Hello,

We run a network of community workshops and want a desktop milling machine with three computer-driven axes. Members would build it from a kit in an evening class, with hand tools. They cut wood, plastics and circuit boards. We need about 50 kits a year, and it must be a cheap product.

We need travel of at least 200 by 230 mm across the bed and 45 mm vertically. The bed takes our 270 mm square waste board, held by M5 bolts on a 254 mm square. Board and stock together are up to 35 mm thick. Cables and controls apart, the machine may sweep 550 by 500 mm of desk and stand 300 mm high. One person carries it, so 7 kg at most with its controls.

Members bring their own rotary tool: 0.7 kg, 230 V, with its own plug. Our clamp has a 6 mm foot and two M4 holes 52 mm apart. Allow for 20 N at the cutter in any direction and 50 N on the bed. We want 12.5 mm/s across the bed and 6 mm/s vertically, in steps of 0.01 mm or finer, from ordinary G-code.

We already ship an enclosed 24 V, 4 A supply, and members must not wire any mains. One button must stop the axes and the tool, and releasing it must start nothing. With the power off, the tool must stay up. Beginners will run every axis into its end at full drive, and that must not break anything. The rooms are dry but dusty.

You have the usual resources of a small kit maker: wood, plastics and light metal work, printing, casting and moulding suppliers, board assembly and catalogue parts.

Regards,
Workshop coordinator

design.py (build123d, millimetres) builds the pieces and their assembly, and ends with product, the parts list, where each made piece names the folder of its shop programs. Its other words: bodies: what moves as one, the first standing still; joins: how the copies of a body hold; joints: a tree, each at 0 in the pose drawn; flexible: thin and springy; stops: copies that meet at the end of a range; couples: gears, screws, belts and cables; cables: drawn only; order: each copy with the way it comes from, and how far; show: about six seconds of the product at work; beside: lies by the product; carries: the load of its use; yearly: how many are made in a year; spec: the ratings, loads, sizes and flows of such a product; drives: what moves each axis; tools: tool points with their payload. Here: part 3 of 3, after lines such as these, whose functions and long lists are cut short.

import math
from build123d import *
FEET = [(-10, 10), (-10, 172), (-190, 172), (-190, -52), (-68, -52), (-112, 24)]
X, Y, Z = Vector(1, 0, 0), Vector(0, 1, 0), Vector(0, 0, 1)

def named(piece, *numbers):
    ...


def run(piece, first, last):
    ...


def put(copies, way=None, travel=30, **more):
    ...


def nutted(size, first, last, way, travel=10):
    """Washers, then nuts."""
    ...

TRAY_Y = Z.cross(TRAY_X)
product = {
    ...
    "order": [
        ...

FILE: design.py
        {"group": "controller", "steps": [
            put("Controller board-1"), put(run("Driver socket", 1, 3) + run("Terminal", 1, 4), Z), put("Card rack-1", Z), put(named("Rack screw", 1, 2), -Z),
            *[put(f"@driver {n}", Z) for n in (1, 2, 3)], put("Rack bolt-1", -TRAY_Y, 65), put("Rack nut-1", TRAY_Y, 10)]},
        {"group": "panel", "steps": [put("Switch panel-1"), put(["Stop button-1", "Supply jack-1"], Z, 35), put(["Button nut-1", "Jack nut-1"], -Z)]},
        {"group": "electronics", "steps": [
            put("Electronics sheet-1"), put(run("Foot", 1, len(FEET)), -Z), put(run("Board spacer", 1, 4), Z), put("@controller", Z), put(run("Board screw", 1, 4), Z),
            put(run("M3 washer", 1, 4), -Z, 10), put(run("M3 nut", 25, 28), -Z, 10),
            put(run("Panel spacer", 1, 4), Z), put("@panel", Z), put(run("Panel screw", 1, 4), Z, 40), *nutted("M4", 15, 18, -Z), put(run("Motor plug", 1, 3), Z, 10),
            put(["Cable socket-1", "Cable plug-1"], Z), put(["Cable tie-1", *run("Sheath tie", 1, 3)], in_place="tied"),
            put(named("Yellow wire nut", 1, 2) + named("Black wire nut", 1, 2), Z)]},
        put("@electronics", Y), put("Tool relay-1", Z),
        put(["Head tie-1", *named("Tail tie", 1, 2), "Tag tie-1"], in_place="tied"),
    ],
    "show": [{"move": {"Y": 0, "X": -20, "Z": 12}, "seconds": 0.7}, {"move": {"Z": -30}, "seconds": 0.7}, {"move": {"X": 150}, "seconds": 1.1},
             {"move": {"Y": 140}, "seconds": 1}, {"move": {"X": -20}, "seconds": 1.1}, {"move": {"Y": 0}, "seconds": 1},
             {"move": {"X": 0, "Z": 0}, "seconds": 0.7}],
    "beside": ["Electronics sheet-1", "Tool relay-1"],
    "carries": [{"on": ["Bed-1"], "newtons": 50}],  # work, clamps and the plunge
    "spec": {"grams": 6000, "volts": 24, "watts": 60,
             "loads": [{"on": "Tool plate-1", "newtons": 20, "way": way} for way in ([1, 0, 0], [0, 1, 0], [0, 0, 1])]},  # cutting
}
